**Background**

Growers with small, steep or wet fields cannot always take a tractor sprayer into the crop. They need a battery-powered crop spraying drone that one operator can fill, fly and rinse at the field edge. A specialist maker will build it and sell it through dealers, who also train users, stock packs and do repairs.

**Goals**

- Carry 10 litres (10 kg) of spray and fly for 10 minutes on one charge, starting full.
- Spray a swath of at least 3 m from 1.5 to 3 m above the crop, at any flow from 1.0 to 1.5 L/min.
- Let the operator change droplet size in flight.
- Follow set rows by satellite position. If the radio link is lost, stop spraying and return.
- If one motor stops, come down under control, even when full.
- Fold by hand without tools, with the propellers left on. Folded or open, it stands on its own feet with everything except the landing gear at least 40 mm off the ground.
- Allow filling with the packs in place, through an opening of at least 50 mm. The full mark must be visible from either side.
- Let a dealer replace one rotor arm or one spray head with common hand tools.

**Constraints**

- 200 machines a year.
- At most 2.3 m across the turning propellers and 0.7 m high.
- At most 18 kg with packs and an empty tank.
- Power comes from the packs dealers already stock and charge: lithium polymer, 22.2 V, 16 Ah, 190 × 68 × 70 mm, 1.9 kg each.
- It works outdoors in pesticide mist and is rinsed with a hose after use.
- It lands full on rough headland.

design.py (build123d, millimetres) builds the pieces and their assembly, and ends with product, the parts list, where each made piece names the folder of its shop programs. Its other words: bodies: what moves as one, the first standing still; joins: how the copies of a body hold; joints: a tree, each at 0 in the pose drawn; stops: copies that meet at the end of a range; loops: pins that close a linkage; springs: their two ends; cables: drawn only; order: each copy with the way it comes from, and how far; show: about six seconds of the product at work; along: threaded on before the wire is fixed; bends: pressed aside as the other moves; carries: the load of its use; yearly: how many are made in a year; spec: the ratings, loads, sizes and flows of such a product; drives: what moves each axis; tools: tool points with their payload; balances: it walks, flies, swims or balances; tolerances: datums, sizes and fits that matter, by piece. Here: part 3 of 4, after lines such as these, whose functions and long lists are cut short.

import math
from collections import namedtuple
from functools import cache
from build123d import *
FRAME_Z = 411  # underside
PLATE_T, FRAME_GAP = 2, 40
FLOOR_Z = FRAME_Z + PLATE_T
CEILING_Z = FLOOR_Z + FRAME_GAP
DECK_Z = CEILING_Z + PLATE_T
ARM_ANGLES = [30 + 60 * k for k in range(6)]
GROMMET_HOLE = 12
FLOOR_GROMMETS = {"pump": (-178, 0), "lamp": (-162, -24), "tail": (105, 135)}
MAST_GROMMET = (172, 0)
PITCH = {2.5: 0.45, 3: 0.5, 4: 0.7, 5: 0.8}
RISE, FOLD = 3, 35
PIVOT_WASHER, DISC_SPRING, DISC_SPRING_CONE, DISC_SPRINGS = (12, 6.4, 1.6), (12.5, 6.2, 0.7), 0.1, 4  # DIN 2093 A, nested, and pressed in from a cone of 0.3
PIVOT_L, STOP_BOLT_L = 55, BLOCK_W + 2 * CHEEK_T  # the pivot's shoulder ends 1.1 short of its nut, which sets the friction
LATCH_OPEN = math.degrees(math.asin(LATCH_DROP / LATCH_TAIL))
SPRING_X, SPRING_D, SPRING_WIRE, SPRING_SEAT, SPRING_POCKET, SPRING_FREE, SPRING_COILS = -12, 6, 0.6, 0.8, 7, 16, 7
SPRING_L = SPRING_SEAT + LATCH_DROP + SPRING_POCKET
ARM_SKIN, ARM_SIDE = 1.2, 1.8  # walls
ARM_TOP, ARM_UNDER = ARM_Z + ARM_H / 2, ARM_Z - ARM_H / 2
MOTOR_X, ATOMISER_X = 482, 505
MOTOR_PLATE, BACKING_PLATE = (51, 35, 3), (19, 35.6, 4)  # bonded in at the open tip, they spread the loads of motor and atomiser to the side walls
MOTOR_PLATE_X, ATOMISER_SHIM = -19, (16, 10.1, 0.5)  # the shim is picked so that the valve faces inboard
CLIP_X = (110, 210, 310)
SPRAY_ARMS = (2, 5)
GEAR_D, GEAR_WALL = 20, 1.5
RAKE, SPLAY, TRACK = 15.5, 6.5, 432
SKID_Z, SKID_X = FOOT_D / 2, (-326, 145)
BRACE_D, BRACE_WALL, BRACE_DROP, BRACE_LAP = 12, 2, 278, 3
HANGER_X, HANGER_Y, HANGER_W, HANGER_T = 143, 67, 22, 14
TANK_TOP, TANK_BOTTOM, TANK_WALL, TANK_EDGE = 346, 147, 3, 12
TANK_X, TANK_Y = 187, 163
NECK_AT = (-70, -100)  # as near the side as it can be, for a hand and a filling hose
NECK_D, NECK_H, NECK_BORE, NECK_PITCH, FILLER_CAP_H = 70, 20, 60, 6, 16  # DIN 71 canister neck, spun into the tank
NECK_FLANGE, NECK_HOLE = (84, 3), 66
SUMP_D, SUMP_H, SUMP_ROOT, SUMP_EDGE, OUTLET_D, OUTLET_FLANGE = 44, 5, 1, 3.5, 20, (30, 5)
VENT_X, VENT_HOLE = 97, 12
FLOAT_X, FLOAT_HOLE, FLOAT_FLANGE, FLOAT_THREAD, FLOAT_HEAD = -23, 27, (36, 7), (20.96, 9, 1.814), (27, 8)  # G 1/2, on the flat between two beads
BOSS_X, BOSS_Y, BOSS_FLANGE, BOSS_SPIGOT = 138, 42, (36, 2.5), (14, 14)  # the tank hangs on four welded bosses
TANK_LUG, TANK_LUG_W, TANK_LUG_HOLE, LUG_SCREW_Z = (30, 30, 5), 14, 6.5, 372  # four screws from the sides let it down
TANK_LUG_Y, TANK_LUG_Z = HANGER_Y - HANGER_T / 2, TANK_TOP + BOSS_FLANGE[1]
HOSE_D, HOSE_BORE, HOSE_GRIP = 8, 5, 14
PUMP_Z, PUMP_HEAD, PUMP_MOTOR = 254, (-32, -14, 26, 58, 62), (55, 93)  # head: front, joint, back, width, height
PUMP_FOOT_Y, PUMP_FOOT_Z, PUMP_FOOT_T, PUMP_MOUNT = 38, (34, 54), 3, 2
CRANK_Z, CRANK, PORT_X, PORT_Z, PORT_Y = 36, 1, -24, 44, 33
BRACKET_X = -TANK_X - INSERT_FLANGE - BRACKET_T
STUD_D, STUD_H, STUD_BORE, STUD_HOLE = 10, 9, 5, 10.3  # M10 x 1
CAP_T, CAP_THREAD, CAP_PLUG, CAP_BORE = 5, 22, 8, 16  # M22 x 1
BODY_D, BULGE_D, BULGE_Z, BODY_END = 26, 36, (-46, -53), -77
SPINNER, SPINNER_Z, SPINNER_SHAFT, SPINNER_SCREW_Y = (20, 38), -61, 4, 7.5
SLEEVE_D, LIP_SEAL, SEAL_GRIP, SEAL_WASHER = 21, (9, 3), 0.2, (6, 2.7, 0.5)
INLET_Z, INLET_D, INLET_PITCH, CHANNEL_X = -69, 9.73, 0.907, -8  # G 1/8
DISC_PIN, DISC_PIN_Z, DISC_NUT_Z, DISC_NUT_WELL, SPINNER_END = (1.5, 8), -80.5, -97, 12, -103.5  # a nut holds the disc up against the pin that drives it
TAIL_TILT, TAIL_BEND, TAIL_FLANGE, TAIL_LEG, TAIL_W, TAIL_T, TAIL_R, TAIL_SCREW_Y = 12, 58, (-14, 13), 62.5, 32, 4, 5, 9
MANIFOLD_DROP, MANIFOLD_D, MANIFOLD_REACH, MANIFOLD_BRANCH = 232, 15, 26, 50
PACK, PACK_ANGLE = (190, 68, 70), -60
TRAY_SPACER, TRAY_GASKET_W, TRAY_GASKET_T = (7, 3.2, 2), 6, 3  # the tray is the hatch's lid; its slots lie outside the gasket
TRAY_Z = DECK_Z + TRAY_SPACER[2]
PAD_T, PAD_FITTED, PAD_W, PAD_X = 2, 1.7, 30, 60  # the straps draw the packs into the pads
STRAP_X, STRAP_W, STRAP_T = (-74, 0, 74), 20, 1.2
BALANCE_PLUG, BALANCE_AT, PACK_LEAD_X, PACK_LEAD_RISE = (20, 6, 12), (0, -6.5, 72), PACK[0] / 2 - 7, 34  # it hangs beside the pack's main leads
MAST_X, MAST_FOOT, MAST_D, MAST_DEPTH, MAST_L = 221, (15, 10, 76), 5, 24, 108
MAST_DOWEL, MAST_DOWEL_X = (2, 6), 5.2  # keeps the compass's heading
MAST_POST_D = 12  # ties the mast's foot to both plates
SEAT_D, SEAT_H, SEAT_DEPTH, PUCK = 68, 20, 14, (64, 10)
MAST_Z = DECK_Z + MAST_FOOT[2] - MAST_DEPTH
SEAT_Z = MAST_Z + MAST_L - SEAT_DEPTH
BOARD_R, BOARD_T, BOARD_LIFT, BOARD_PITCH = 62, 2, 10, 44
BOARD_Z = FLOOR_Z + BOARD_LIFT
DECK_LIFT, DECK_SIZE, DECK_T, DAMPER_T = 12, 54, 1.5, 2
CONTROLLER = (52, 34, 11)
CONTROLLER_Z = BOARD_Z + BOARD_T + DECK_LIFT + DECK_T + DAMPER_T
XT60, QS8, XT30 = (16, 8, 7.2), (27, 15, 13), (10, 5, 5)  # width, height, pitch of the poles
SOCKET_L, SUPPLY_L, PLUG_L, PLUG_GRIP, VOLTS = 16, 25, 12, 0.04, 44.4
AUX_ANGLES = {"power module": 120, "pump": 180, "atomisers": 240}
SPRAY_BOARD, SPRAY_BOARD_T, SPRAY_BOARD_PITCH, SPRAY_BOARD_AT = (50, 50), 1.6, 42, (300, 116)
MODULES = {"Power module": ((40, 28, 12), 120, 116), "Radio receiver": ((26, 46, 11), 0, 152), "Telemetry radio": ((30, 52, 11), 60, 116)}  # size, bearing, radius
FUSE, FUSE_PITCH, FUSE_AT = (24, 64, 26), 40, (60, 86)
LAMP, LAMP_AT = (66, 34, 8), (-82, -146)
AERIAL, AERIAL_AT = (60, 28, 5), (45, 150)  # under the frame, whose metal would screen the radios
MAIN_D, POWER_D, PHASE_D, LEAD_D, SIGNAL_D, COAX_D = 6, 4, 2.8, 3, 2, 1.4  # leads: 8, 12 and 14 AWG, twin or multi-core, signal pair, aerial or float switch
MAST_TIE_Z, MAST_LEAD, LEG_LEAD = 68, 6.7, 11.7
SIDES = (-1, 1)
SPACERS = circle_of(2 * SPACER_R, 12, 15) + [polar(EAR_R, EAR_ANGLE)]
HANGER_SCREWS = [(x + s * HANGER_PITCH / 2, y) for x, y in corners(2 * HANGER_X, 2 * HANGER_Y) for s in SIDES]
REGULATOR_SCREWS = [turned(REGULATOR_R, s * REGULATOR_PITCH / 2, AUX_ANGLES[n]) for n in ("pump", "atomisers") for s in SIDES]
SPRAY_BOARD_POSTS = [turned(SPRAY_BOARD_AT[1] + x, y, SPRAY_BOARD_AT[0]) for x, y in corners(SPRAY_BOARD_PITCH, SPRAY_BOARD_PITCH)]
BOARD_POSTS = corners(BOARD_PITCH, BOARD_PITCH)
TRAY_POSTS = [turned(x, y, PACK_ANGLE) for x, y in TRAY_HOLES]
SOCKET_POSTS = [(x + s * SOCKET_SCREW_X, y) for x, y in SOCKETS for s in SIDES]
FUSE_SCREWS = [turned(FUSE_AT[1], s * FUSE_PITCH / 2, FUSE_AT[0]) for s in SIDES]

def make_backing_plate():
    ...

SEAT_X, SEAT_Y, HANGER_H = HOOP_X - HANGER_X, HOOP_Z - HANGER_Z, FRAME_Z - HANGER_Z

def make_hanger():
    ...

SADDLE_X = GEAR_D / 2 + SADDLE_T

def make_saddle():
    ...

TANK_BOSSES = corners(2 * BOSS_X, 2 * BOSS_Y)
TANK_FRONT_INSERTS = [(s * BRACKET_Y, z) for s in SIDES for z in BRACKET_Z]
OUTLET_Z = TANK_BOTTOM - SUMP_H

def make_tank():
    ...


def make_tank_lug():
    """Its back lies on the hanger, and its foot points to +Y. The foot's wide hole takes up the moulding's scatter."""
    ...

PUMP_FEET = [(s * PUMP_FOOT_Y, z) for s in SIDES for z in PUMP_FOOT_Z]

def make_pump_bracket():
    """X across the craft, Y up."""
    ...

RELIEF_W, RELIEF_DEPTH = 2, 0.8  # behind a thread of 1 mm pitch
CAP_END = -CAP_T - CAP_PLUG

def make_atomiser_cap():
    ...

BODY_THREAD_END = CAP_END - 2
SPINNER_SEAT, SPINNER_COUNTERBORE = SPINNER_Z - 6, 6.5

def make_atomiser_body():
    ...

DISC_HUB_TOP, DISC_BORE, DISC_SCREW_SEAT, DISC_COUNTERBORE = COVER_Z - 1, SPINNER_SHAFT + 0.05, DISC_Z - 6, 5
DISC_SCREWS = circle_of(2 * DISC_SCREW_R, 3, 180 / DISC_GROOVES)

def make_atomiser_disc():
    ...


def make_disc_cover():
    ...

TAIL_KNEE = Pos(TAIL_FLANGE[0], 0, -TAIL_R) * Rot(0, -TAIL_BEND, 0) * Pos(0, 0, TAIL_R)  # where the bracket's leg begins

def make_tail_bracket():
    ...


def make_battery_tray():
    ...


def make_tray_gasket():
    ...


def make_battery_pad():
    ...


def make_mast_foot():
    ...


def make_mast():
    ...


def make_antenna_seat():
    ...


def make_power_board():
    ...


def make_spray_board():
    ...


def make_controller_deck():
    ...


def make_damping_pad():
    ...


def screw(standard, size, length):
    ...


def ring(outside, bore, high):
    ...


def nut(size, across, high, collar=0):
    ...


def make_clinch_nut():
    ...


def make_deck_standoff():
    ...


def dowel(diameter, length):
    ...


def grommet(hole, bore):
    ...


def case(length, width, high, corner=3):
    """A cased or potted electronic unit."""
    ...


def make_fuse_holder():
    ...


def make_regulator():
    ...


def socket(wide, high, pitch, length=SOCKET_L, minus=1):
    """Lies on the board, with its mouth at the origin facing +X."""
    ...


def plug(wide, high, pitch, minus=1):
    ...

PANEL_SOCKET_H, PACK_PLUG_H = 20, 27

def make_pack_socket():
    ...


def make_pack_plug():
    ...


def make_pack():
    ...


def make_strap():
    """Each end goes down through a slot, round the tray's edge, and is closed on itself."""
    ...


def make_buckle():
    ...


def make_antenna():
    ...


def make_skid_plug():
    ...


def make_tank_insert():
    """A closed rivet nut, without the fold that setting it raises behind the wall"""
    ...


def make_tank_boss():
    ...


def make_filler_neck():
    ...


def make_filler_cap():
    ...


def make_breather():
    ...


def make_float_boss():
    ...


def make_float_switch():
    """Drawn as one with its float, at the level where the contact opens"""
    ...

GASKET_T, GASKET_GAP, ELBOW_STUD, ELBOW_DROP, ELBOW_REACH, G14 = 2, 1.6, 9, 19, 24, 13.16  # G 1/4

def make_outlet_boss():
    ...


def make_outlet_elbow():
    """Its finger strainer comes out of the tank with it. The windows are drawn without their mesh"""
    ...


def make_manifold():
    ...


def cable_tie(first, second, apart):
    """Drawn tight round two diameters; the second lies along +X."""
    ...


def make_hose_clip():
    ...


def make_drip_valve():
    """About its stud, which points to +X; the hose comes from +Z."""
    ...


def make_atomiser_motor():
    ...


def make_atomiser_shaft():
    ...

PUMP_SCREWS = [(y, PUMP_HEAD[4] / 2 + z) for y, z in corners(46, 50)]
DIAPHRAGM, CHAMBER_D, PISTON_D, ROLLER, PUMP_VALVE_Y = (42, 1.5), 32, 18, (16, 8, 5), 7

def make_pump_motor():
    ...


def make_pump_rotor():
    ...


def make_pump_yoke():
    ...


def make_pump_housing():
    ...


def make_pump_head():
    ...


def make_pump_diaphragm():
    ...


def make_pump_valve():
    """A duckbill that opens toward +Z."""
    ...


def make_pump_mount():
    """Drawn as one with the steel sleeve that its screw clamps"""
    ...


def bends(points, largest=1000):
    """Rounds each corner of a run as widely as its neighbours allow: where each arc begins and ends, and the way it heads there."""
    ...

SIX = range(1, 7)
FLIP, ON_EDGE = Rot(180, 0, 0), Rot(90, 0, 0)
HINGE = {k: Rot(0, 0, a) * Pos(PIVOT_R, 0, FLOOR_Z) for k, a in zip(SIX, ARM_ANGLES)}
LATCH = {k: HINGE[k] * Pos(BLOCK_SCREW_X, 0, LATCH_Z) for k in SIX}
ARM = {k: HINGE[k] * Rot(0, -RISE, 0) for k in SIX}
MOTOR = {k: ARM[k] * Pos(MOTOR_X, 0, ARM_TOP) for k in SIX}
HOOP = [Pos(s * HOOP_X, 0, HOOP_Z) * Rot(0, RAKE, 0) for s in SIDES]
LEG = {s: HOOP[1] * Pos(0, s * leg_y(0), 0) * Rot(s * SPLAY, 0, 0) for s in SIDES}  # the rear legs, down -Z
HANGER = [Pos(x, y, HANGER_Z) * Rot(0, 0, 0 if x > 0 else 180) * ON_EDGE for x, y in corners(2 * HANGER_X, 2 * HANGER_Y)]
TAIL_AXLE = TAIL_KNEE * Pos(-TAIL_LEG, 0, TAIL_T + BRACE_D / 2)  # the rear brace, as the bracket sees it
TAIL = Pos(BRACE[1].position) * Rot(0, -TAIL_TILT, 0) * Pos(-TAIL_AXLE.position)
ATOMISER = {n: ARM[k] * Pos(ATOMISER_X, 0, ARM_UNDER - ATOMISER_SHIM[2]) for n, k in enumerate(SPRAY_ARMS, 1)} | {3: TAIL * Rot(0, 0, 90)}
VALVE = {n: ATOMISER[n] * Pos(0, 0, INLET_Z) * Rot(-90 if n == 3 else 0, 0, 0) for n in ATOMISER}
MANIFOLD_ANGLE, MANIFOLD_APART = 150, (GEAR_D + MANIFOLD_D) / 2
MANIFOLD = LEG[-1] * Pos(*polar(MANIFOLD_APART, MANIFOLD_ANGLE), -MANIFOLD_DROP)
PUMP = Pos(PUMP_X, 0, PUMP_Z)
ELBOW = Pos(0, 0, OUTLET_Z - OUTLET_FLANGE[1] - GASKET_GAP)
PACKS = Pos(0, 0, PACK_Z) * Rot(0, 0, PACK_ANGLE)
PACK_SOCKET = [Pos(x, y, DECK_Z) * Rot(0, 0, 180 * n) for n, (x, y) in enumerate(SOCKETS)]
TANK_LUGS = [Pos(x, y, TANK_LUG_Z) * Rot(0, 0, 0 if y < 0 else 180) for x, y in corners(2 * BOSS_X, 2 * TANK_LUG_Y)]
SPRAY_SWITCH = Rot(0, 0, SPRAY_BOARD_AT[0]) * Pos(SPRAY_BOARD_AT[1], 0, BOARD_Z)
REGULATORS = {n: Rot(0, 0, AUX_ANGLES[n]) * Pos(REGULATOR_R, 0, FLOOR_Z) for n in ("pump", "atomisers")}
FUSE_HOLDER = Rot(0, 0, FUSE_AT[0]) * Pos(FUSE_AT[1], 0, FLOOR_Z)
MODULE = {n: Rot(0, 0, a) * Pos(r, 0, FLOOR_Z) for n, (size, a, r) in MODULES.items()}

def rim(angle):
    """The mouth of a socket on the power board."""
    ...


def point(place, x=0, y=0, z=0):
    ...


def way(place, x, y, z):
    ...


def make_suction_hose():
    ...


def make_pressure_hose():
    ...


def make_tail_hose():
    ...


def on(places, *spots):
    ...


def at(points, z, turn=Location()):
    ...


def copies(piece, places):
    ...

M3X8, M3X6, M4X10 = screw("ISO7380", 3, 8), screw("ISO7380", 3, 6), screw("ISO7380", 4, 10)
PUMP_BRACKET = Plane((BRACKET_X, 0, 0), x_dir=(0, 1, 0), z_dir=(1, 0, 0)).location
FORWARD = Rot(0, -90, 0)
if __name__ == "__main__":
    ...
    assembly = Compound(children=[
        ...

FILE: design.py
        *copies(make_skid_plug(), [Pos(x, s * TRACK / 2, SKID_Z) * Rot(0, 90 * end, 0) for x, end in zip(SKID_X, SIDES) for s in SIDES]),  # Skid plug
        *copies(make_hanger(), HANGER),  # Hanger
        *copies(make_saddle(), on(HANGER, Pos(SEAT_X, SEAT_Y, 0))),  # Saddle
        *copies(screw("ISO7380", 5, 35), on(HANGER, Pos(SEAT_X + SADDLE_X, SEAT_Y, 0) * Rot(0, 90, 0))),  # Saddle screw
        *copies(screw("ISO4762", 4, 10), at(HANGER_SCREWS, FLOOR_Z)),  # Hanger screw
        Location() * make_tank(),  # Tank-1
        *copies(make_tank_boss(), at(TANK_BOSSES, TANK_TOP)),  # Tank boss
        *copies(make_tank_lug(), TANK_LUGS),  # Tank lug
        *copies(screw("ISO4762", 4, 20), on(TANK_LUGS, Pos(0, -HANGER_T, LUG_SCREW_Z - TANK_LUG_Z) * ON_EDGE)),  # Lug screw
        *copies(make_tank_insert(), [Pos(-TANK_X, y, z) * FORWARD for y, z in TANK_FRONT_INSERTS]),  # Tank insert
        *copies(screw("ISO7380", 5, 16), at(TANK_BOSSES, TANK_LUG_Z + TANK_LUG[2]) + [Pos(BRACKET_X, y, z) * FORWARD for y, z in TANK_FRONT_INSERTS]),  # Tank screw
        Pos(*NECK_AT, TANK_TOP) * make_filler_neck(),  # Filler neck-1
        Pos(*NECK_AT, TANK_TOP + NECK_H) * make_filler_cap(),  # Filler cap-1
        Pos(VENT_X, 0, TANK_TOP) * make_breather(),  # Breather-1
        Pos(FLOAT_X, 0, TANK_TOP) * make_float_boss(),  # Float boss-1
        Pos(FLOAT_X, 0, TANK_TOP + FLOAT_FLANGE[1]) * make_float_switch(),  # Float switch-1
        Pos(0, 0, OUTLET_Z) * make_outlet_boss(),  # Outlet boss-1
        ELBOW * ring(18, G14, GASKET_T),  # Outlet gasket-1
        ELBOW * make_outlet_elbow(),  # Outlet elbow-1
        PUMP_BRACKET * make_pump_bracket(),  # Pump bracket-1
        *copies(make_pump_mount(), [Pos(BRACKET_X, y, PUMP_Z + z) * FORWARD for y, z in PUMP_FEET]),  # Pump mount
        *copies(screw("ISO7380", 4, 12), [Pos(BRACKET_X - 2 * PUMP_MOUNT - PUMP_FOOT_T, y, PUMP_Z + z) * FORWARD for y, z in PUMP_FEET]),  # Pump screw
        PUMP * make_pump_housing(),  # Pump housing-1
        PUMP * make_pump_head(),  # Pump head-1
        PUMP * make_pump_motor(),  # Pump motor-1
        PUMP * make_pump_rotor(),  # Pump rotor-1
        PUMP * Pos(0, CRANK, CRANK_Z - ROLLER[2] / 2) * ring(*ROLLER),  # Pump roller-1
        PUMP * make_pump_yoke(),  # Pump yoke-1
        PUMP * Pos(PUMP_HEAD[1], 0, CRANK_Z) * FORWARD * make_pump_diaphragm(),  # Pump diaphragm-1
        *copies(make_pump_valve(), [PUMP * Pos(PORT_X + 4.5, s * PUMP_VALVE_Y, PORT_Z) * Rot(0, -90 * s, 0) for s in SIDES]),  # Pump valve
        PUMP * Pos(0, 0, PUMP_HEAD[4]) * case(26, 30, 4),  # Pump switch-1
        *copies(screw("ISO7380", 3, 25), [PUMP * Pos(PUMP_HEAD[0], y, z) * FORWARD for y, z in PUMP_SCREWS]),  # Pump head screw
        Location() * make_suction_hose(),  # Suction hose-1
        Location() * make_pressure_hose(),  # Pressure hose-1
        Location() * make_tail_hose(),  # Tail hose-1
        MANIFOLD * make_manifold(),  # Manifold-1
        *copies(cable_tie(GEAR_D, MANIFOLD_D, MANIFOLD_APART), [LEG[-1] * Pos(0, 0, z - MANIFOLD_DROP) * Rot(0, 0, MANIFOLD_ANGLE) for z in (16, 22)]),  # Manifold tie
        *copies(make_hose_clip(), [ARM[k] * Pos(x, 0, ARM_UNDER) for k in SPRAY_ARMS for x in CLIP_X]),  # Hose clip
        TAIL * make_tail_bracket(),  # Tail bracket-1
        *copies(screw("ISO7380", 3, 22), [TAIL * TAIL_KNEE * Pos(-TAIL_LEG, s * TAIL_SCREW_Y, 0) * FLIP for s in SIDES]),  # Tail screw
        *copies(nut(3, 5.5, 2.4, 1.6), [TAIL * TAIL_AXLE * Pos(0, s * TAIL_SCREW_Y, BRACE_D / 2) for s in SIDES]),  # Tail nut
        *copies(make_atomiser_cap(), ATOMISER.values()),  # Atomiser cap
        *copies(make_backing_plate(), [ARM[k] * Pos(ATOMISER_X, 0, ARM_UNDER + ARM_SKIN) for k in SPRAY_ARMS]),  # Backing plate
        *copies(ring(*ATOMISER_SHIM), [ATOMISER[1], ATOMISER[2]]),  # Atomiser shim
        ATOMISER[3] * Pos(0, 0, TAIL_T) * nut(STUD_D, 14, 3),  # Atomiser nut-1
        *copies(ring(STUD_BORE - 0.1, LEAD_D + 0.2, STUD_H - CAP_END + 1), on(ATOMISER, Pos(0, 0, CAP_END - 0.5))),  # Lead sleeve
        *copies(make_atomiser_body(), ATOMISER.values()),  # Atomiser body
        *copies(make_atomiser_motor(), on(ATOMISER, Pos(0, 0, SPINNER_Z))),  # Atomiser motor
        *copies(make_atomiser_shaft(), on(ATOMISER, Pos(0, 0, SPINNER_Z))),  # Atomiser shaft
        *copies(ring(SLEEVE_D, SPINNER[0] - 0.5, 30), on(ATOMISER, Pos(0, 0, SPINNER_Z + 4))),  # Motor sleeve
        *copies(ring(LIP_SEAL[0] + SEAL_GRIP, SPINNER_SHAFT, LIP_SEAL[1]), on(ATOMISER, Pos(0, 0, SPINNER_Z - LIP_SEAL[1]))),  # Shaft seal
        *copies(ring(*SEAL_WASHER), on(ATOMISER, *at([(0, s * SPINNER_SCREW_Y) for s in SIDES], SPINNER_SEAT, FLIP))),  # Sealing washer
        *copies(screw("ISO4762", 2.5, 10), on(ATOMISER, *at([(0, s * SPINNER_SCREW_Y) for s in SIDES], SPINNER_SEAT - SEAL_WASHER[2], FLIP))),  # Atomiser screw
        *copies(make_atomiser_disc(), ATOMISER.values()),  # Atomiser disc
        *copies(make_disc_cover(), ATOMISER.values()),  # Disc cover
        *copies(screw("ISO4762", 2.5, 12), on(ATOMISER, *at(DISC_SCREWS, DISC_SCREW_SEAT, FLIP))),  # Disc screw
        *copies(dowel(*DISC_PIN), on(ATOMISER, Pos(DISC_PIN[1] / 2, 0, DISC_PIN_Z) * FORWARD)),  # Disc pin
        *copies(nut(4, 7, 3.2, 1.8), on(ATOMISER, Pos(0, 0, DISC_NUT_Z) * FLIP)),  # Disc nut
        *copies(make_drip_valve(), VALVE.values()),  # Drip valve
        *copies(make_clinch_nut(), at(TRAY_POSTS + SOCKET_POSTS, CEILING_Z, FLIP)),  # Clinch nut
        PACKS * Pos(0, 0, -PAD_FITTED - PLATE_T) * make_battery_tray(),  # Battery tray-1
        Pos(0, 0, TRAY_Z - TRAY_GASKET_T) * Rot(0, 0, PACK_ANGLE) * make_tray_gasket(),  # Tray gasket-1
        *copies(ring(*TRAY_SPACER), at(TRAY_POSTS, DECK_Z)),  # Tray spacer
        *copies(screw("ISO7380", 3, 10), at(TRAY_POSTS, TRAY_Z + PLATE_T)),  # Tray screw
        *copies(make_battery_pad(), [PACKS * Pos(s * PAD_X, 0, -PAD_FITTED) for s in SIDES]),  # Battery pad
        *copies(make_pack(), [PACKS * Pos(0, -s * PACK[1] / 2, 0) for s in SIDES]),  # Battery pack
        *copies(make_strap(), [PACKS * Pos(x, 0, 0) for x in STRAP_X]),  # Strap
        *copies(make_buckle(), [PACKS * Pos(x, -PACK[1] - STRAP_T, z) * ON_EDGE for x, z in zip(STRAP_X, (24, 30, 56))]),  # Buckle
        *copies(make_pack_socket(), PACK_SOCKET),  # Pack socket
        *copies(M3X8, at(SOCKET_POSTS, DECK_Z + 2.5)),  # Socket screw
        *copies(make_pack_plug(), on(PACK_SOCKET, Pos(0, 0, PANEL_SOCKET_H))),  # Pack plug
        *copies(case(*BALANCE_PLUG, 1), on(PACK_SOCKET, Pos(*BALANCE_AT))),  # Balance plug
        Pos(MAST_X, 0, DECK_Z) * make_mast_foot(),  # Mast foot-1
        Pos(MAST_X + MAST_DOWEL_X, 0, CEILING_Z + 0.2) * dowel(*MAST_DOWEL),  # Mast dowel-1
        Pos(MAST_X, 0, FLOOR_Z) * ring(MAST_POST_D, 5.3, FRAME_GAP),  # Mast post-1
        Pos(MAST_X, 0, FRAME_Z) * FLIP * screw("ISO7380", 5, 50),  # Mast screw-1
        Pos(MAST_X, 0, MAST_Z) * make_mast(),  # Mast-1
        Pos(MAST_X, 0, SEAT_Z) * make_antenna_seat(),  # Antenna seat-1
        Pos(MAST_X, 0, SEAT_Z + SEAT_H) * make_antenna(),  # Antenna-1

        *copies(grommet(GROMMET_HOLE, 7), at(FLOOR_GROMMETS.values(), FLOOR_Z) + at([MAST_GROMMET], DECK_Z)),  # Grommet
        *copies(nut(3, 5.5, BOARD_LIFT), at(BOARD_POSTS + SPRAY_BOARD_POSTS, FLOOR_Z)),  # Board standoff
        *copies(M3X6, at(BOARD_POSTS + SPRAY_BOARD_POSTS, FRAME_Z, FLIP) + at(SPRAY_BOARD_POSTS, BOARD_Z + SPRAY_BOARD_T) + at(BOARD_POSTS, CONTROLLER_Z - DAMPER_T)),  # Board screw
        Pos(0, 0, BOARD_Z) * make_power_board(),  # Power board-1
        *copies(socket(*XT60, minus=-1), map(rim, ARM_ANGLES)),  # Arm socket
        *copies(plug(*XT60, minus=-1), map(rim, ARM_ANGLES)),  # Arm plug
        rim(0) * socket(*QS8, SUPPLY_L),  # Supply socket-1
        rim(0) * plug(*QS8),  # Supply plug-1
        *copies(socket(*XT30), map(rim, AUX_ANGLES.values())),  # Branch socket
        *copies(plug(*XT30), map(rim, AUX_ANGLES.values())),  # Branch plug
        *copies(make_deck_standoff(), at(BOARD_POSTS, BOARD_Z + BOARD_T)),  # Deck standoff
        Pos(0, 0, CONTROLLER_Z - DAMPER_T - DECK_T) * make_controller_deck(),  # Controller deck-1
        Pos(0, 0, CONTROLLER_Z - DAMPER_T) * make_damping_pad(),  # Damping pad-1
        Pos(0, 0, CONTROLLER_Z) * case(*CONTROLLER),  # Flight controller-1
        SPRAY_SWITCH * make_spray_board(),  # Spray board-1
        *copies(make_regulator(), REGULATORS.values()),  # Regulator
        *copies(screw("ISO7380", 3, 10), at(REGULATOR_SCREWS, FRAME_Z, FLIP)),  # Regulator screw
        *copies(nut(3, 5.5, 2.4, 1.6), at(REGULATOR_SCREWS, FLOOR_Z + 2)),  # Regulator nut
        FUSE_HOLDER * make_fuse_holder(),  # Main fuse-1
        *copies(M3X6, at(FUSE_SCREWS, FRAME_Z, FLIP)),  # Fuse screw
        MODULE["Power module"] * case(*MODULES["Power module"][0]),  # Power module-1
        MODULE["Radio receiver"] * case(*MODULES["Radio receiver"][0]),  # Radio receiver-1
        MODULE["Telemetry radio"] * case(*MODULES["Telemetry radio"][0]),  # Telemetry radio-1
        Pos(*LAMP_AT, FRAME_Z) * FLIP * case(*LAMP),  # Status lamp-1
        Pos(*AERIAL_AT, FRAME_Z) * FLIP * case(*AERIAL),  # Radio aerial-1
        Pos(MAST_X, 0, DECK_Z + MAST_TIE_Z) * Rot(0, 0, 180) * cable_tie(MAST_FOOT[1], SIGNAL_D + 1, MAST_LEAD),  # Mast tie-1
        *copies(cable_tie(GEAR_D, LEAD_D, LEG_LEAD), [LEG[1] * Pos(0, 0, -drop) for drop in (80, 150)]),  # Leg tie
    ])


# ---------------------------------------------------------------- the product

def made(name, material, finish, **more):
    return {name: {"folder": name.lower().replace(" ", "_"), "material": material, "finish": finish, **more}}


def bought(name, what, material=None, finish=None, grams=None, **more):
    return {name: {"bought": what, **{key: value for key, value in dict(material=material, finish=finish, grams=grams).items() if value}, **more}}


def thread(male, d, start, end, pitch=None):
    start, end = ([0, 0, p] if isinstance(p, (int, float)) else list(p) for p in (start, end))
    return {"male": male, "d": d, "pitch": pitch or PITCH[d], "from": start, "to": end}


def some(name, k, each=1):
    """The copies that belong to the k-th of several like units."""
    return [f"{name}-{(k - 1) * each + n + 1}" for n in range(each)]


def every(name, count):
    return some(name, 1, count)


ALU, SHEET, EXTRUDED, ACETAL = "aluminium 6061-T6", "aluminium 5052-H32", "aluminium 6063-T6", "acetal (POM)"
RED, BLACK, BRIGHT = "#c81e24 anodised", "#16181c anodised", "aluminium"
YELLOW, GREEN, CREAM, DARK = "#e8b820 plastic", "#14a860 plastic", "#e2e4bc plastic", "black plastic"
MOTOR_SET = "frameless outrunner motor 68 x 15, 24 slots, 28 poles, 120 rpm/V, 60 V 1400 W"
SPINNER_SET = "brushed DC motor 20 x 38, 12 V 15 W, 12000 rpm, two ball bearings, 4 mm shaft with cross hole and M4 end"
PUMP_SET = "diaphragm pump with DC motor 12 V 40 W, 3 L/min, 4 bar, FKM valves, with pressure switch"
STRAP_SET = "hook-and-loop battery strap 20 x 400 with buckle"
MAIN_RATING = "8 mm contacts, 150 A, 300 A for 30 s"
HOSE = dict(what="polyurethane hose 8 x 5, 10 bar", material="TPU", finish=YELLOW, flexible=True, tube=HOSE_D)

PIECES = {
    **made("Bottom plate", ALU, BLACK), **made("Top plate", ALU, BLACK),
    **made("Frame wall", SHEET, RED), **made("Hinge block", ALU, RED), **made("Cheek", ALU, RED),
    **made("Latch base", ALU, BRIGHT), **made("Latch lever", ALU, BRIGHT), **made("Latch spring", "stainless steel 304", "stainless steel"),
    **made("Arm root", ALU, RED), **made("Arm", EXTRUDED, BLACK), **made("Motor plate", ALU, BRIGHT), **made("Backing plate", ALU, BRIGHT, threads=[thread(False, STUD_D, 0, BACKING_PLATE[2], 1)]),
    **made("Tip cap", "TPU", "#dc4640 plastic"),
    **made("Motor base", ALU, BLACK), **made("Motor bell", ALU, "#141c2a anodised"), **made("Motor shaft", "stainless steel 303", "stainless steel"), **made("Propeller clamp", ALU, BLACK),
    **made("Leg hoop", ALU, BRIGHT), **made("Front brace", ALU, BRIGHT), **made("Rear brace", ALU, BRIGHT), **made("Skid", ALU, BRIGHT),
    **made("Foot", "foam", "black rubber"), **made("Hanger", ALU, RED), **made("Saddle", ALU, RED),
    **made("Tank", "HDPE", CREAM),
    **made("Pump bracket", ALU, RED), **made("Tail bracket", SHEET, RED),
    **made("Atomiser cap", ALU, BLACK, threads=[thread(True, CAP_THREAD, CAP_END, -CAP_T - RELIEF_W, 1), thread(True, STUD_D, STUD_H, 1.5, 1)]),
    **made("Atomiser body", ACETAL, DARK, threads=[thread(False, CAP_THREAD, -CAP_T, BODY_THREAD_END, 1)]),
    **made("Atomiser disc", ACETAL, GREEN), **made("Disc cover", ACETAL, GREEN),
    **made("Battery tray", ALU, BLACK), **made("Battery pad", "rubber EPDM", "black rubber"),
    **made("Mast foot", ALU, BLACK), **made("Antenna seat", "PA12", DARK),
    **made("Power board", "FR4", "green plastic"), **made("Spray board", "FR4", "green plastic"),
    **made("Controller deck", SHEET, BRIGHT), **made("Damping pad", "foam", "dark grey rubber"),
    **made("Bearing spacer", ALU, BRIGHT), **made("Tank lug", EXTRUDED, RED), **made("Tray gasket", "foam", "black rubber"),
    # Screws and nuts that have no nylon insert go in with threadlocker, of a grade for plastics in the atomisers and the pump.
    **{name: {"bought": size, "finish": finish} for finish, table in {
        "stainless steel": {"Spacer screw": "ISO7380 M3x8", "Block screw": "ISO7380 M4x10", "Cheek screw": "ISO7380 M4x12", "Dowel": "ISO2338 4x8", "Latch screw": "ISO4762 M4x10", "Latch washer": "ISO7089 M4",
                            "Pivot washer": "ISO7089 M6", "Pivot nut": "ISO7040 M5", "Stop nut": "ISO7040 M5", "Controller nut": "CLINCH M3", "Lug screw": "ISO4762 M4x20", "Disc pin": "ISO2338 1.5x8", "Disc nut": "ISO10511 M4",
                            "Mast dowel": "ISO2338 2x6", "Latch pin": "ISO2338 4x20", "Motor screw": "ISO4762 M4x10", "Propeller screw": "ISO7380 M3x14", "Saddle screw": "ISO7380 M5x35", "Hanger screw": "ISO4762 M4x10",
                            "Tank screw": "ISO7380 M5x16", "Pump screw": "ISO7380 M4x12", "Pump head screw": "ISO7380 M3x25", "Tail screw": "ISO7380 M3x22", "Tail nut": "ISO10511 M3",
                            "Atomiser screw": "ISO4762 M2.5x10", "Disc screw": "ISO4762 M2.5x12", "Clinch nut": "CLINCH M3", "Tray screw": "ISO7380 M3x10", "Socket screw": "ISO7380 M3x8",
                            "Mast screw": "ISO7380 M5x50", "Board screw": "ISO7380 M3x6", "Fuse screw": "ISO7380 M3x6", "Regulator screw": "ISO7380 M3x10", "Regulator nut": "ISO10511 M3"},
        "blackened steel": {"Root screw": "ISO7380 M4x8", "Controller screw": "ISO7380 M3x6"},
        "white plastic": {"Sealing washer": "NYLON M2.5"},
        "steel": {"Bearing outer ring": "BEARING 6900", "Bearing inner ring": "BEARING 6900"}}.items() for name, size in table.items()},
    **bought("Plate spacer", "aluminium round spacer M3 x 40, threaded, outside 6", ALU, BRIGHT, 2.4, threads=[thread(False, 3, 0, FRAME_GAP)]),
    **bought("Board standoff", "brass board pillar M3 x 10, tapped through, hexagon 5.5", "brass", "brass", 1.7, threads=[thread(False, 3, 0, BOARD_LIFT)]),
    **bought("Deck standoff", "brass board pillar M3 x 12 with 6 mm stud, hexagon 5.5", "brass", "brass", 2.6, threads=[thread(True, 3, 0, -6), thread(False, 3, DECK_LIFT, DECK_LIFT - 8)]),
    **{name: piece for name, length, grams in (("Pivot bolt", PIVOT_L, 16), ("Stop bolt", STOP_BOLT_L, 15))
       for piece in bought(name, f"shoulder screw 6 x {length:g}, M5, hardened stainless", "stainless steel 420", "stainless steel", grams, threads=[thread(True, 5, -length, -length - 9.5)]).values()},
    **bought("Pivot bush", "plain bush 6 x 8 x 8, plastic", "filled pa6 with solid lubricant", "dark grey plastic", 0.2),
    **bought("Friction washer", "phenolic friction washer 6.2 x 13 x 1, ground to +-0.01", "phenolic laminate", "brown plastic", 0.15),
    **bought("Disc spring", "disc spring DIN 2093 A, 12.5 x 6.2 x 0.7, stainless, 600 N", "stainless spring steel 301", "stainless steel", 0.5),
    **bought("Stop buffer", "polyurethane tube 6 x 9, 40 long, 90 Shore A", "TPU", "black rubber", 1.7),
    **bought("Hinge grommet", "EPDM push-in cable grommet, groove 20 x 2, bore 12, flange 24", "rubber EPDM", "black rubber", 2, flexible=True),
    **bought("Wave washer", "wave spring washer for bearing 608, 21.6 x 17.8 x 0.3, 30 N", "spring steel", "bright steel", 0.3, flexible=True),
    **bought("Speed controller", "potted brushless speed controller 80 V 60 A on a flanged heat sink, with bullet sockets for the phases", "aluminium", BLACK, 76),
    **bought("Stator core", MOTOR_SET, "electrical steel M270-35A", "dark grey paint", 200), **bought("Stator winding", MOTOR_SET, "copper", "copper", 85), **bought("Magnet ring", MOTOR_SET, "steel", "nickel", 88),
    **bought("Phase sleeve", "silicone cable sleeve 12 x 10, 10 long", "silicone", "black rubber", 0.4), **bought("Lead sleeve", "silicone cable sleeve 5 x 3, 23 long", "silicone", "black rubber", 0.2),
    **bought("Shim ring", "precision shim ring 10 x 13 x 1.5, ground, in steps of 0.05", "steel", "steel", 0.6),
    **bought("Atomiser shim", "shim ring DIN 988 10 x 16 x 0.5, stainless", "stainless steel", "stainless steel", 0.5),
    **bought("Tray spacer", "aluminium round spacer M3 x 2, plain, outside 7", ALU, BRIGHT, 0.2),
    **bought("Circlip", "shaft circlip DIN 471 10 x 1, groove 9.6 x 1.1", "spring steel", "blackened spring steel", 0.4),
    **bought("Mast", f"pultruded carbon rod 5 mm, {MAST_L} long", "carbon fibre", DARK, 3), **bought("Mast post", "aluminium round spacer M5 x 40, plain, outside 12", ALU, BRIGHT, 10),
    **bought("Propeller CCW", "carbon propeller 26 x 8.5 inch, anticlockwise", "carbon fibre", DARK, 70), **bought("Propeller CW", "carbon propeller 26 x 8.5 inch, clockwise", "carbon fibre", DARK, 70),
    **bought("Skid plug", "soft ribbed end plug for round tube 20 x 1.5", "TPE", "dark grey plastic", 1.7),
    **bought("Tank insert", "closed-end blind rivet nut M5, large flat head, sealed, stainless", "stainless steel", "stainless steel", 4, threads=[thread(False, 5, -4, -15)]),
    **bought("Tank boss", "spin-weld tank boss with blind stainless M5 insert, flange 36", "HDPE", CREAM, 6, threads=[thread(False, 5, BOSS_FLANGE[1], BOSS_FLANGE[1] - 13)]),
    **bought("Filler neck", "spin-weld tank neck DIN 71", "HDPE", CREAM, 28, threads=[thread(True, NECK_D, NECK_H, NECK_FLANGE[1] + 2, NECK_PITCH)]),
    **bought("Filler cap", "canister screw cap DIN 71 with seal", "HDPE", "#e0d0a0 plastic", 24, threads=[thread(False, NECK_D, 0, 1 - FILLER_CAP_H, NECK_PITCH)]),
    **bought("Breather", "snap-in breather and relief valve for a 12 mm hole, opens both ways at 0.01 bar", "PP", DARK, 8),
    **bought("Float boss", "spin-weld tank boss G1/2 female", "HDPE", CREAM, 5, threads=[thread(False, FLOAT_THREAD[0], FLOAT_FLANGE[1], -TANK_WALL, FLOAT_THREAD[2])]),
    **bought("Float switch", "float switch G1/2 with thread seal, 18 mm float, contact opens when liquid stands 60 mm below the head, polypropylene", "PP", DARK, 15,
             threads=[thread(True, FLOAT_THREAD[0], 0, -FLOAT_THREAD[1], FLOAT_THREAD[2])]),
    **bought("Outlet boss", "spin-weld tank boss G1/4 female", "HDPE", DARK, 3, threads=[thread(False, G14, -OUTLET_FLANGE[1], TANK_WALL, 1.337)]),
    **bought("Outlet gasket", "flat sealing washer 13 x 18 x 2, FKM", "rubber FKM", "black rubber", 0.5),
    **bought("Outlet elbow", "push-in tank outlet elbow G1/4 with 50 mesh finger strainer, 8 mm tube, polypropylene", "PP", DARK, 10, threads=[thread(True, G14, 0, ELBOW_STUD, 1.337)]),
    **bought("Pump mount", "rubber mounting grommet 11 x 7 with steel sleeve, M4", "rubber EPDM", "black rubber", 1, flexible=True),
    **bought("Pump housing", PUMP_SET, "PA6-GF30", "#ecd0a4 plastic", 75, threads=[thread(False, 3, (PUMP_HEAD[1], y, z), (PUMP_HEAD[1] + 10, y, z)) for y, z in PUMP_SCREWS]),
    **bought("Pump head", PUMP_SET, "PP", "#ecd0a4 plastic", 45), **bought("Pump motor", PUMP_SET, "steel", "black paint", 240), **bought("Pump rotor", PUMP_SET, "stainless steel", "stainless steel", 170),
    **bought("Pump roller", PUMP_SET, "stainless steel", "stainless steel", 4), **bought("Pump yoke", PUMP_SET, ACETAL, "white plastic", 4), **bought("Pump switch", PUMP_SET, "PA6", DARK, 6),
    **bought("Pump diaphragm", PUMP_SET, "rubber FKM", "black rubber", 4, flexible=True), **bought("Pump valve", PUMP_SET, "rubber FKM", "black rubber", 0.2),
    **bought("Suction hose", grams=14, **HOSE), **bought("Pressure hose", grams=23, **HOSE), **bought("Tail hose", grams=10, **HOSE),
    **bought("Manifold", "push-in four-way manifold, 8 mm tube, 10 bar", "PP", DARK, 16),
    **bought("Drip valve", "diaphragm anti-drip valve G1/8 with thread seal and 1.0 mm metering orifice, 8 mm tube, opens at 0.5 bar, FKM", "PP", DARK, 12,  # 0.65 L/min each at 3 bar
             threads=[thread(True, INLET_D, (-BULGE_D / 2 - 0.5, 0, 0), (6.5 - BULGE_D / 2, 0, 0), INLET_PITCH)]),
    **{name: piece for name in ("Manifold tie", "Mast tie", "Leg tie") for piece in bought(name, "cable tie 3.6 x 140, nylon, 180 N", "PA6", DARK, 0.5, flexible=True).values()},
    **bought("Hose clip", "self-adhesive nylon clip for 8 mm hose", "PA6", DARK, 1),
    **bought("Atomiser nut", "thin panel nut M10x1, hexagon 14, 3 thick, stainless", "stainless steel", "stainless steel", 2.2, threads=[thread(False, STUD_D, 0, 3, 1)]),
    **bought("Atomiser motor", SPINNER_SET, "steel", "zinc steel", 48, threads=[thread(False, 2.5, (0, s * SPINNER_SCREW_Y, 0), (0, s * SPINNER_SCREW_Y, 5)) for s in SIDES]),
    **bought("Atomiser shaft", SPINNER_SET, "stainless steel", "stainless steel", 7.5, threads=[thread(True, SPINNER_SHAFT, SPINNER_END - SPINNER_Z, DISC_NUT_Z + 2 - SPINNER_Z)]),
    **bought("Motor sleeve", "silicone sleeve 19.5 x 0.75, 30 long", "silicone", "grey rubber", 1), **bought("Shaft seal", "rotary shaft seal 4 x 9 x 3, FKM", "rubber FKM", "black rubber", 0.3),
    **bought("Battery pack", "lithium polymer battery 6S 22.2 V 16 Ah 15 C with protection board and thermistor", "lithium polymer", "#b4b8bc plastic", 1900),
    **bought("Strap", STRAP_SET, "fabric", "#dc3038 plastic", 8, flexible=True), **bought("Buckle", STRAP_SET, "PA6", DARK, 1),
    **bought("Pack socket", f"QS8 panel socket, {MAIN_RATING}", "PA6", YELLOW, 24), **bought("Pack plug", f"QS8 anti-spark plug, {MAIN_RATING}", "PA6", YELLOW, 26),
    **bought("Balance plug", "seven-pole balance plug, 2.5 mm pitch, with blanking cover", "PA6", "white plastic", 1),
    **bought("Supply socket", f"QS8 board socket, {MAIN_RATING}", "PA6", YELLOW, 22), **bought("Supply plug", f"QS8 plug, {MAIN_RATING}", "PA6", YELLOW, 20),
    **bought("Arm socket", "XT60 board socket, 45 A", "PA6", YELLOW, 4), **bought("Arm plug", "XT60 plug, 45 A", "PA6", YELLOW, 3.5),
    **bought("Branch socket", "XT30 board socket, 15 A", "PA6", YELLOW, 1.5), **bought("Branch plug", "XT30 plug, 15 A", "PA6", YELLOW, 1),
    **bought("Antenna", "satellite receiver with compass, 5 V", "ASA", "white plastic", 35),
    **bought("Grommet", "EPDM push-in cable grommet, groove 12 x 2, bore 7, flange 16", "rubber EPDM", "black rubber", 0.8, flexible=True),
    **bought("Flight controller", "flight controller with gyroscopes, accelerometers and barometer, 5 V 3 W", "aluminium", "dark grey paint", 45),
    **bought("Regulator", "step-down regulator 15-80 V to 12 V 8 A, 15 A for 10 s, with current limit and pulse input", "aluminium", BLACK, 85),
    **bought("Power module", "power module 80 V to 5 V 3 A with voltage sensing", "aluminium", BLACK, 25),
    **bought("Radio receiver", "2.4 GHz control receiver with failsafe, 5 V", "ABS", DARK, 12), **bought("Telemetry radio", "2.4 GHz telemetry radio, 5 V 1 W", "ABS", DARK, 22),
    **bought("Status lamp", "status lamp module, 5 V 1 W", "PC", "grey plastic", 22), **bought("Radio aerial", "sealed twin 2.4 GHz patch aerial, self-adhesive, with two coaxial leads", "ABS", DARK, 12),
    **bought("Main fuse", "covered fuse holder with bolt-down MIDI fuse 125 A 70 V", "PA6", DARK, 55, threads=[thread(False, 3, (0, s * FUSE_PITCH / 2, 0), (0, s * FUSE_PITCH / 2, 7)) for s in SIDES]),
}

CARRIER = {1: f"arm {SPRAY_ARMS[0]}", 2: f"arm {SPRAY_ARMS[1]}", 3: "frame"}
BODIES = {"frame": []}
for k in SIX:
    BODIES[f"latch {k}"] = some("Latch lever", k)
    BODIES[f"arm {k}"] = [c for name, each in (("Arm root", 1), ("Arm", 1), ("Pivot bush", 2), ("Friction washer", 2), ("Root screw", 4), ("Speed controller", 1), ("Controller nut", 4), ("Controller screw", 4),
                                               ("Motor plate", 1), ("Motor screw", 4), ("Tip cap", 1), ("Motor base", 1), ("Phase sleeve", 1), ("Bearing outer ring", 2), ("Wave washer", 1),
                                               ("Stator core", 1), ("Stator winding", 1)) for c in some(name, k, each)]
PROPELLER = {k: f"Propeller {'CCW' if k % 2 else 'CW'}-{(k + 1) // 2}" for k in SIX}
for k in SIX:
    BODIES[f"rotor {k}"] = [PROPELLER[k]] + [c for name, each in (("Motor bell", 1), ("Magnet ring", 1), ("Motor shaft", 1), ("Bearing inner ring", 2), ("Bearing spacer", 1), ("Shim ring", 2),
                                                                  ("Circlip", 1), ("Propeller clamp", 1), ("Propeller screw", 4)) for c in some(name, k, each)]
for n in ATOMISER:
    BODIES[CARRIER[n]] += [f"{name}-{n}" for name in ("Atomiser cap", "Lead sleeve", "Atomiser body", "Atomiser motor", "Motor sleeve", "Shaft seal", "Drip valve")]
    BODIES[CARRIER[n]] += some("Atomiser screw", n, 2) + some("Sealing washer", n, 2) + ([f"Backing plate-{n}", f"Atomiser shim-{n}", *some("Hose clip", n, len(CLIP_X))] if n < 3 else [])
    BODIES[f"disc {n}"] = [f"{name}-{n}" for name in ("Atomiser shaft", "Atomiser disc", "Disc cover", "Disc pin", "Disc nut")] + some("Disc screw", n, 3)
BODIES.update({"pump rotor": ["Pump rotor-1", "Pump roller-1"], "pump yoke": ["Pump yoke-1"]})

JOINTS, STOPS, SPRINGS, DRIVES = [], [], [], []
for k in SIX:
    JOINTS += [{"name": f"fold {k}", "type": "hinge", "on": "frame", "moves": f"arm {k}", "at": HINGE[k].position, "axis": way(HINGE[k], 0, 1, 0), "range": [0, FOLD],
                "after": {f"latch {k}": LATCH_OPEN}, "holds_by": [f"Latch lever-{k}", f"Arm root-{k}"]},
               {"name": f"latch {k}", "type": "hinge", "on": "frame", "moves": f"latch {k}", "at": LATCH[k].position, "axis": way(LATCH[k], 0, -1, 0), "range": [0, LATCH_OPEN]},
               {"name": f"rotor {k}", "type": "hinge", "on": f"arm {k}", "moves": f"rotor {k}", "at": MOTOR[k].position, "axis": way(MOTOR[k], 0, 0, 1 if k % 2 else -1)}]
    STOPS += [{"joint": f"fold {k}", "at": 0, "between": [f"Arm root-{k}", f"Hinge block-{k}"]}, {"joint": f"fold {k}", "at": FOLD, "between": [f"Arm root-{k}", f"Stop buffer-{k}"]},
              *({"joint": f"latch {k}", "at": end, "between": [f"Latch lever-{k}", f"Latch base-{k}"]} for end in (0, LATCH_OPEN))]
    SPRINGS.append({"copy": f"Latch spring-{k}", "from": ["frame", point(LATCH[k], SPRING_X, 0, SPRING_POCKET - SPRING_L)], "to": [f"latch {k}", point(LATCH[k], SPRING_X, 0, SPRING_POCKET)]})
    DRIVES.append({"joint": f"rotor {k}", "by": [f"Stator core-{k}", f"Magnet ring-{k}"], "rated": 1.5, "peak": 2.5, "speed": 5000 * 6})  # 0.08 N m per A, 31 A at the peak
for n in ATOMISER:
    JOINTS.append({"name": f"disc {n}", "type": "hinge", "on": CARRIER[n], "moves": f"disc {n}", "at": point(ATOMISER[n], 0, 0, SPINNER_Z), "axis": way(ATOMISER[n], 0, 0, 1)})
    DRIVES.append({"joint": f"disc {n}", "by": [f"Atomiser motor-{n}", f"Atomiser shaft-{n}"], "rated": 0.009, "peak": 0.03, "speed": 12000 * 6})
JOINTS += [{"name": "pump", "type": "hinge", "on": "frame", "moves": "pump rotor", "at": PUMP.position, "axis": [0, 0, 1]},
           {"name": "pump stroke", "type": "slide", "on": "frame", "moves": "pump yoke", "at": point(PUMP, 0, 0, CRANK_Z), "axis": [1, 0, 0], "range": [-CRANK, CRANK]}]
DRIVES.append({"joint": "pump", "by": ["Pump motor-1", "Pump rotor-1"], "rated": 0.09, "peak": 0.3, "speed": 3000 * 6})

CLINCH_NUTS, TRAY_PARTS = every("Clinch nut", len(TRAY_POSTS + SOCKET_POSTS)), ["Tray gasket-1", *every("Tray spacer", len(TRAY_POSTS)), *every("Battery pad", 2)]
JOINS = [[f"Leg hoop-{h}", other, "weld"] for h, brace_name in ((1, "Front brace-1"), (2, "Rear brace-1")) for other in ("Skid-1", "Skid-2", brace_name)]  # TIG, then aged and anodised as one
JOINS += [[f"{name}-{n + 1}", f"Skid-{n % 2 + 1}", "press"] for name in ("Foot", "Skid plug") for n in range(4)]
for k in SIX:
    JOINS += [[c, f"{seat}-{k}", "press"] for name, each, seat in (("Pivot bush", 2, "Arm root"), ("Dowel", 4, "Hinge block"), ("Controller nut", 4, "Arm"), ("Bearing inner ring", 2, "Motor shaft")) for c in some(name, k, each)]
    JOINS += [[some("Bearing outer ring", k, 2)[0], f"Motor base-{k}", "press"], *([c, f"Arm root-{k}", "glue"] for c in some("Friction washer", k, 2))]
    JOINS += [[f"{a}-{k}", f"{b}-{k}", how] for a, b, how in (("Latch pin", "Latch base", "press"), ("Tip cap", "Arm", "press"), ("Arm root", "Arm", "glue"), ("Stator core", "Motor base", "glue"), ("Magnet ring", "Motor bell", "glue"),
                                                             ("Phase sleeve", "Motor base", "glue"), ("Motor plate", "Arm", "glue"), ("Motor shaft", "Motor bell", "press"), ("Circlip", "Motor shaft", "snap"),
                                                             ("Hinge grommet", "Hinge block", "snap"))]
for n in ATOMISER:
    JOINS += [[f"{a}-{n}", f"{b}-{n}", "press"] for a, b in (("Disc pin", "Atomiser shaft"), ("Shaft seal", "Atomiser body"), ("Motor sleeve", "Atomiser motor"))] + [[f"Lead sleeve-{n}", f"Atomiser cap-{n}", "glue"]]
for name, count in (("Arm", 6), ("Branch", 3), ("Supply", 1), ("Pack", 2)):
    JOINS += [[male, female, "press"] for male, female in zip(every(f"{name} plug", count), every(f"{name} socket", count))]  # their sprung contacts hold the plugs
JOINS += [[c, "Power board-1", "solder"] for c in every("Arm socket", 6) + every("Branch socket", 3) + ["Supply socket-1"]]
JOINS += [[c, "Top plate-1", "press"] for c in CLINCH_NUTS] + [["Mast dowel-1", "Mast foot-1", "press"]]
JOINS += [[c, "Tank-1", "crimp"] for c in every("Tank insert", 4)]  # pulled up with a rivet nut tool
JOINS += [[c, "Tank-1", "weld"] for c in ("Filler neck-1", "Outlet boss-1", "Float boss-1", *every("Tank boss", 4))]  # spin welds
JOINS += [[f"{name}-1", "Bottom plate-1", "glue"] for name in (*MODULES, "Status lamp", "Radio aerial")]  # on foam tape
JOINS += [[c, f"Arm-{k}", "glue"] for n, k in enumerate(SPRAY_ARMS, 1) for c in (f"Backing plate-{n}", *some("Hose clip", n, len(CLIP_X)))]
JOINS += [[c, "Battery tray-1", "glue"] for c in TRAY_PARTS]
JOINS += [[f"{a}-1", f"{b}-1", "glue"] for a, b in (("Damping pad", "Controller deck"), ("Flight controller", "Damping pad"), ("Mast", "Mast foot"), ("Antenna seat", "Mast"), ("Antenna", "Antenna seat"))]
for name, *ends in (("Suction hose-1", "Outlet elbow-1", "Pump head-1"), ("Pressure hose-1", "Pump head-1", "Manifold-1"), ("Tail hose-1", "Manifold-1", "Drip valve-3")):
    JOINS += [[name, end, "press"] for end in ends]  # each port has a toothed collet and an O-ring
JOINS += [[strap, pack, "tie"] for strap in every("Strap", 3) for pack in every("Battery pack", 2)]  # drawn tight through the buckle and closed by hook and loop
JOINS += [[tie, held, "tie"] for tie in every("Manifold tie", 2) for held in ("Leg hoop-2", "Manifold-1")] + [[tie, "Leg hoop-2", "tie"] for tie in every("Leg tie", 2)] + [["Mast tie-1", "Mast foot-1", "tie"]]
JOINS += [[mount, "Pump housing-1", "snap"] for mount in every("Pump mount", 4)] + [["Pump roller-1", "Pump rotor-1", "press"]]
JOINS += [[c, "Bottom plate-1", "snap"] for c in every("Grommet", 3)] + [["Grommet-4", "Top plate-1", "snap"], ["Breather-1", "Tank-1", "snap"]]


def put(names, source=None, travel=40, place=Location()):
    step = {"put": [names] if isinstance(names, str) else names}
    return {**step, "from": way(place, *source), "travel": travel} if source else step


def group(name, steps):
    return {"group": name, "steps": steps}


ABOVE, BELOW, OUT, IN, LEFT, RIGHT = (0, 0, 1), (0, 0, -1), (1, 0, 0), (-1, 0, 0), (0, 1, 0), (0, -1, 0)


def atomiser_steps(n):
    place = ATOMISER[n]
    return [group(f"disc {n}", [put(f"Atomiser disc-{n}"), put(f"Disc cover-{n}", ABOVE, 20, place), put(some("Disc screw", n, 3), BELOW, 25, place)]),
            group(f"atomiser motor {n}", [put([f"Atomiser motor-{n}", f"Atomiser shaft-{n}"]), put(f"Motor sleeve-{n}", ABOVE, 40, place)]),
            group(f"atomiser {n}", [put(f"Atomiser body-{n}"), put(f"Shaft seal-{n}", ABOVE, 65, place), put(f"@atomiser motor {n}", ABOVE, 95, place),
                                    *(put(some(name, n, 2), BELOW, 40, place) for name in ("Sealing washer", "Atomiser screw")),
                                    put(f"Disc pin-{n}", OUT, 30, place), put(f"@disc {n}", BELOW, 30, place), put(f"Disc nut-{n}", BELOW, 10, place),
                                    put(f"Atomiser cap-{n}", ABOVE, 15, place), put(f"Lead sleeve-{n}", ABOVE, 20, place), put(f"Drip valve-{n}", IN, 20, place)])]


def arm_steps(k):
    """The upper bearing is pressed on the shaft by its inner ring, and the lower one into the base by its outer ring; a sleeve backs the lower inner ring while the rotor goes in."""
    place, lower, upper = ARM[k], *zip(some("Bearing outer ring", k, 2), some("Bearing inner ring", k, 2))
    shims, washers = some("Shim ring", k, 2), some("Pivot washer", k, 2)
    steps = [group(f"rotor {k}", [put(f"Motor bell-{k}"), put(f"Motor shaft-{k}", ABOVE, 45, place), *(put(names, BELOW, 40, place) for names in (shims[0], list(upper), f"Bearing spacer-{k}", f"Magnet ring-{k}"))]),
             group(f"motor {k}", [put(f"Motor base-{k}"), put(f"Phase sleeve-{k}", ABOVE, 40, place), put(list(lower), BELOW, 15, place), put(f"Wave washer-{k}", ABOVE, 10, place),
                                  put([f"Stator core-{k}", f"Stator winding-{k}"], ABOVE, 30, place), put(f"@rotor {k}", ABOVE, 40, place), put(shims[1], BELOW, 10, place), put(f"Circlip-{k}", BELOW, 10, place)])]
    bench = [put(f"Arm root-{k}"), *(put(c, side, 10, place) for name in ("Pivot bush", "Friction washer") for c, side in zip(some(name, k, 2), (RIGHT, LEFT))), put(f"Arm-{k}", OUT, 45, place),
             put(some("Root screw", k, 4)[::2], RIGHT, 12, place), put(some("Root screw", k, 4)[1::2], LEFT, 12, place),
             *({"put": [c], "path": [way(place, *ABOVE) * 3, way(place, *side) * 20, way(place, *BELOW) * 15]} for c, side in zip(some("Controller nut", k, 4), (OUT, OUT, IN, IN))),
             put(f"Motor plate-{k}", OUT, 65, place), put(f"@motor {k}", ABOVE, 20, place), put(some("Motor screw", k, 4), BELOW, 40, place),
             put(f"Speed controller-{k}", BELOW, 20, place), put(some("Controller screw", k, 4), BELOW, 12, place)]
    if k in SPRAY_ARMS:
        n = SPRAY_ARMS.index(k) + 1
        steps += atomiser_steps(n)
        bench += [put(f"Backing plate-{n}", OUT, 30, place), put(f"Atomiser shim-{n}", BELOW, 10, place), put(f"@atomiser {n}", BELOW, 15, place), put(some("Hose clip", n, len(CLIP_X)), BELOW, 15, place)]
    return [*steps, group(f"arm {k}", [*bench, put(f"Tip cap-{k}", OUT, 10, place)]), put(f"@arm {k}", OUT, 50, HINGE[k]),
            *(put(c, RIGHT, 10, place) for c in (washers[0], *some("Disc spring", k, DISC_SPRINGS))), put(f"Pivot bolt-{k}", RIGHT, 70, place), put(washers[1], LEFT, 15, place), put(f"Pivot nut-{k}", LEFT, 15, place),
            put(f"Stop buffer-{k}", BELOW, 20), put(f"Stop bolt-{k}", RIGHT, 65, place), put(f"Stop nut-{k}", LEFT, 15, place), put(f"Hinge grommet-{k}", IN, 10, HINGE[k]), put(f"Arm plug-{k}", OUT, 10, HINGE[k])]


def latch_steps(k):
    return [group(f"latch {k}", [put(f"Latch base-{k}"), put(f"Latch spring-{k}", ABOVE, 20), put(f"Latch lever-{k}", ABOVE, 30), put(f"Latch pin-{k}", LEFT, 25, HINGE[k])]),
            put(f"@latch {k}", ABOVE, 30), *(put(some(name, k, 2), ABOVE, 25) for name in ("Latch washer", "Latch screw"))]  # the hook is set 0.1 clear of the lip, and drawn touching it


def hinge_steps(k):
    cheeks, screws = some("Cheek", k, 2), some("Cheek screw", k, 4)
    return [put(f"@block {k}", ABOVE, 45), put(some("Block screw", k, 2), BELOW, 15), put(cheeks[0], RIGHT, 15, HINGE[k]), put(screws[:2], RIGHT, 15, HINGE[k]), put(cheeks[1], LEFT, 15, HINGE[k]), put(screws[2:], LEFT, 15, HINGE[k])]


PUMP_PARTS = [f"Pump {name}-1" for name in ("housing", "head", "motor", "rotor", "roller", "yoke", "diaphragm", "switch")] + every("Pump valve", 2)
ORDER = [
    *(group(f"hoop {h + 1}", [put(f"Leg hoop-{h + 1}"), put(name, BELOW, 90, HOOP[h])]) for h, name in enumerate(("Front brace-1", "Rear brace-1"))),
    put(every("Skid", 2)), put("@hoop 1", ABOVE), put("@hoop 2", ABOVE),
    *(put(some(name, end, 2), side, 60) for name in ("Foot", "Skid plug") for end, side in ((1, IN), (2, OUT))),
    put(some("Hanger", 1, 2), OUT, 20), put(some("Hanger", 2, 2), IN, 20), *(put(some(name, end, 2), side, 40) for name in ("Saddle", "Saddle screw") for end, side in ((1, IN), (2, OUT))),
    group("tank", [put("Tank-1"), put(["Filler neck-1", "Float boss-1", *every("Tank boss", 4)], ABOVE, 20), put("Outlet boss-1", BELOW, 10), put(every("Tank insert", 4), IN, 20), put("Breather-1", ABOVE, 15),
                   put("Float switch-1", ABOVE, 80),
                   put(every("Tank lug", 4), ABOVE, 10), put(every("Tank screw", 4), ABOVE, 35), put("Filler cap-1", ABOVE, 20)]),
    {"put": ["@tank"], "path": [[0, 0, -38], [-560, 0, 0]]}, put(every("Lug screw", 4)[::2], RIGHT, 25), put(every("Lug screw", 4)[1::2], LEFT, 25), put("Outlet gasket-1", BELOW, 10), put("Outlet elbow-1", BELOW, 50),
    put("Pump bracket-1", IN, 20), put(some("Tank screw", 2, 4), IN, 20),
    group("pump", [put(PUMP_PARTS), put(every("Pump head screw", 4), IN, 30), *(put(mount, OUT, 12) for mount in every("Pump mount", 4))]), put("@pump", IN, 30), put(every("Pump screw", 4), IN, 60),
    put("Tail bracket-1", BELOW, 30, TAIL * TAIL_KNEE), put(every("Tail screw", 2), BELOW, 25, TAIL * TAIL_KNEE), put(every("Tail nut", 2), ABOVE, 15, TAIL * TAIL_KNEE),
    *atomiser_steps(3), put("@atomiser 3", BELOW, 12, TAIL), {"put": ["Atomiser nut-1"], "path": [way(TAIL, *ABOVE) * 6, [0, -60, 0]]},
    group("power board", [put("Power board-1"), put(every("Arm socket", 6) + every("Branch socket", 3) + ["Supply socket-1"], ABOVE, 15)]),
    *(group(f"block {k}", [put(f"Hinge block-{k}"), *(put(pin, side, 10, HINGE[k]) for pin, side in zip(some("Dowel", k, 4), (BELOW, ABOVE, RIGHT, LEFT)))]) for k in SIX),
    group("floor", [put("Bottom plate-1"), *(put(grommet, ABOVE, 10) for grommet in every("Grommet", 3)), *(step for k in SIX for step in hinge_steps(k)),
                    put(every("Plate spacer", len(SPACERS)) + every("Board standoff", 8), ABOVE, 45), put(every("Spacer screw", len(SPACERS)) + every("Board screw", 8), BELOW, 12),
                    put(["@power board"], ABOVE, 45), put(every("Deck standoff", 4), ABOVE, 20), put("Spray board-1", ABOVE), put(some("Board screw", 3, 4), ABOVE, 12),
                    put("Supply plug-1", OUT, 10), *(put(f"Branch plug-{n + 1}", OUT, 10, rim(a)) for n, a in enumerate(AUX_ANGLES.values())),
                    put("Controller deck-1", ABOVE), put(some("Board screw", 4, 4), ABOVE, 12), put("Damping pad-1", ABOVE), put("Flight controller-1", ABOVE),
                    put(every("Regulator", 2) + [f"{name}-1" for name in (*MODULES, "Main fuse")], ABOVE, 45), put(every("Regulator screw", 4) + every("Fuse screw", 2), BELOW, 15),
                    put(every("Regulator nut", 4), ABOVE, 45), put(["Status lamp-1", "Radio aerial-1"], BELOW, 15)]),
    put("@floor", ABOVE), put(every("Hanger screw", 8), ABOVE, 45), *(step for k in SIX for step in arm_steps(k)), put(every("Frame wall", 6), ABOVE, 45),
    group("roof", [put("Top plate-1"), put(CLINCH_NUTS, BELOW, 8), put(every("Pack socket", 2) + ["Grommet-4"], ABOVE, 15), put(every("Socket screw", 4), ABOVE, 25)]),
    put("@roof", ABOVE, 20), put(some("Spacer screw", 2, len(SPACERS)), ABOVE, 12),
    *(step for k in SIX for step in latch_steps(k)),
    put("Manifold-1", IN, 30), {"put": every("Manifold tie", 2) + every("Leg tie", 2), "in_place": "tied"}, {"put": ["Suction hose-1", "Pressure hose-1", "Tail hose-1"], "in_place": "threaded"},
    group("antenna", [put("Mast foot-1"), put("Mast dowel-1", BELOW, 10), put("Mast-1", ABOVE, 30), put("Antenna seat-1", ABOVE, 20), put("Antenna-1", ABOVE, 10)]),
    put("Mast post-1", OUT, 25), put("@antenna", ABOVE, 10), put("Mast screw-1", BELOW, 55), {"put": ["Mast tie-1"], "in_place": "tied"},
    group("tray", [put("Battery tray-1"), put(TRAY_PARTS[:-2], BELOW, 10), put(TRAY_PARTS[-2:], ABOVE, 10), {"put": every("Strap", 3), "in_place": "threaded"},
                   put(every("Buckle", 3), RIGHT, 10, PACKS)]),  # each buckle comes sewn on its strap
    put("@tray", ABOVE), put(every("Tray screw", len(TRAY_POSTS)), ABOVE, 12),
    *({"put": [pack], "path": [way(PACKS, *end) * PACK[0], [0, 0, 80]]} for pack, end in zip(every("Battery pack", 2), (IN, OUT))),
    put(every("Pack plug", 2), ABOVE, 20), put(every("Balance plug", 2), ABOVE, 20),
    *(put(names, ABOVE, 20, MOTOR[k]) for k in SIX for names in (PROPELLER[k], f"Propeller clamp-{k}", some("Propeller screw", k, 4))),
]

# Supply. Two 6S packs in series give 44.4 V (50.4 V full): 72 A in hover, 190 A for seconds; 8 AWG leads, a 125 A fuse in the link between the packs, and 150 A plugs, which are the only isolator.
# Both pack sockets have plus on their square side, so either pack fits either one.
# 44.4 V: power board -> XT60 and 12 AWG -> the 80 V 60 A controller in each arm -> three 14 AWG phases with bullet plugs -> rotor motor (31 A peak); each controller has its pulse lead from the flight controller.
# 44.4 V, fused 7 A each: power board -> XT30 -> two regulators, each with its pulse lead from the flight controller, each 12 V 8 A and 15 A at the peak.
# 12 V: first regulator -> pump (3.3 A, 11 A peak). 12 V: second regulator -> spray board, with a pulse lead of its own -> three atomiser motors, each behind a resettable 2 A fuse (1.3 A, 4.3 A peak).
# 44.4 V, fused 2 A: power board -> XT30 -> power module -> 5 V 3 A -> flight controller, which feeds and reads the antenna, receiver, telemetry radio, lamp and float switch.
# Start: an open float switch, or a broken lead to it, keeps the rotors from starting; it is not read in flight, when the liquid moves.
# Stop: the transmitter's guarded switch makes the flight controller cut all pulse leads; without pulses the controllers, both regulators and the spray board switch off.
# Leads plug into the cased units and motors; only the plugs of the packs and the power board are drawn
def cable(d, finish, *stretches):
    """A run through corner points; each stretch is a body and its points."""
    owners = [body for body, *points in stretches for _ in points]
    points = [Vector(p) for body, *rest in stretches for p in rest]
    through = [[owners[0], points[0], (points[1] - points[0]).normalized()]]
    for body, (begin, before, finish_at, after) in zip(owners[1:], bends(points, 12 * d)):
        through += [[body, begin, before], [body, finish_at, after]] if (finish_at - begin).length > 1 else [[body, begin, before]]
    return {"d": d, "finish": finish, "through": [*through, [owners[-1], points[-1], (points[-1] - points[-2]).normalized()]]}


def seen_from(place, *points):
    return [point(place, *p) for p in points]
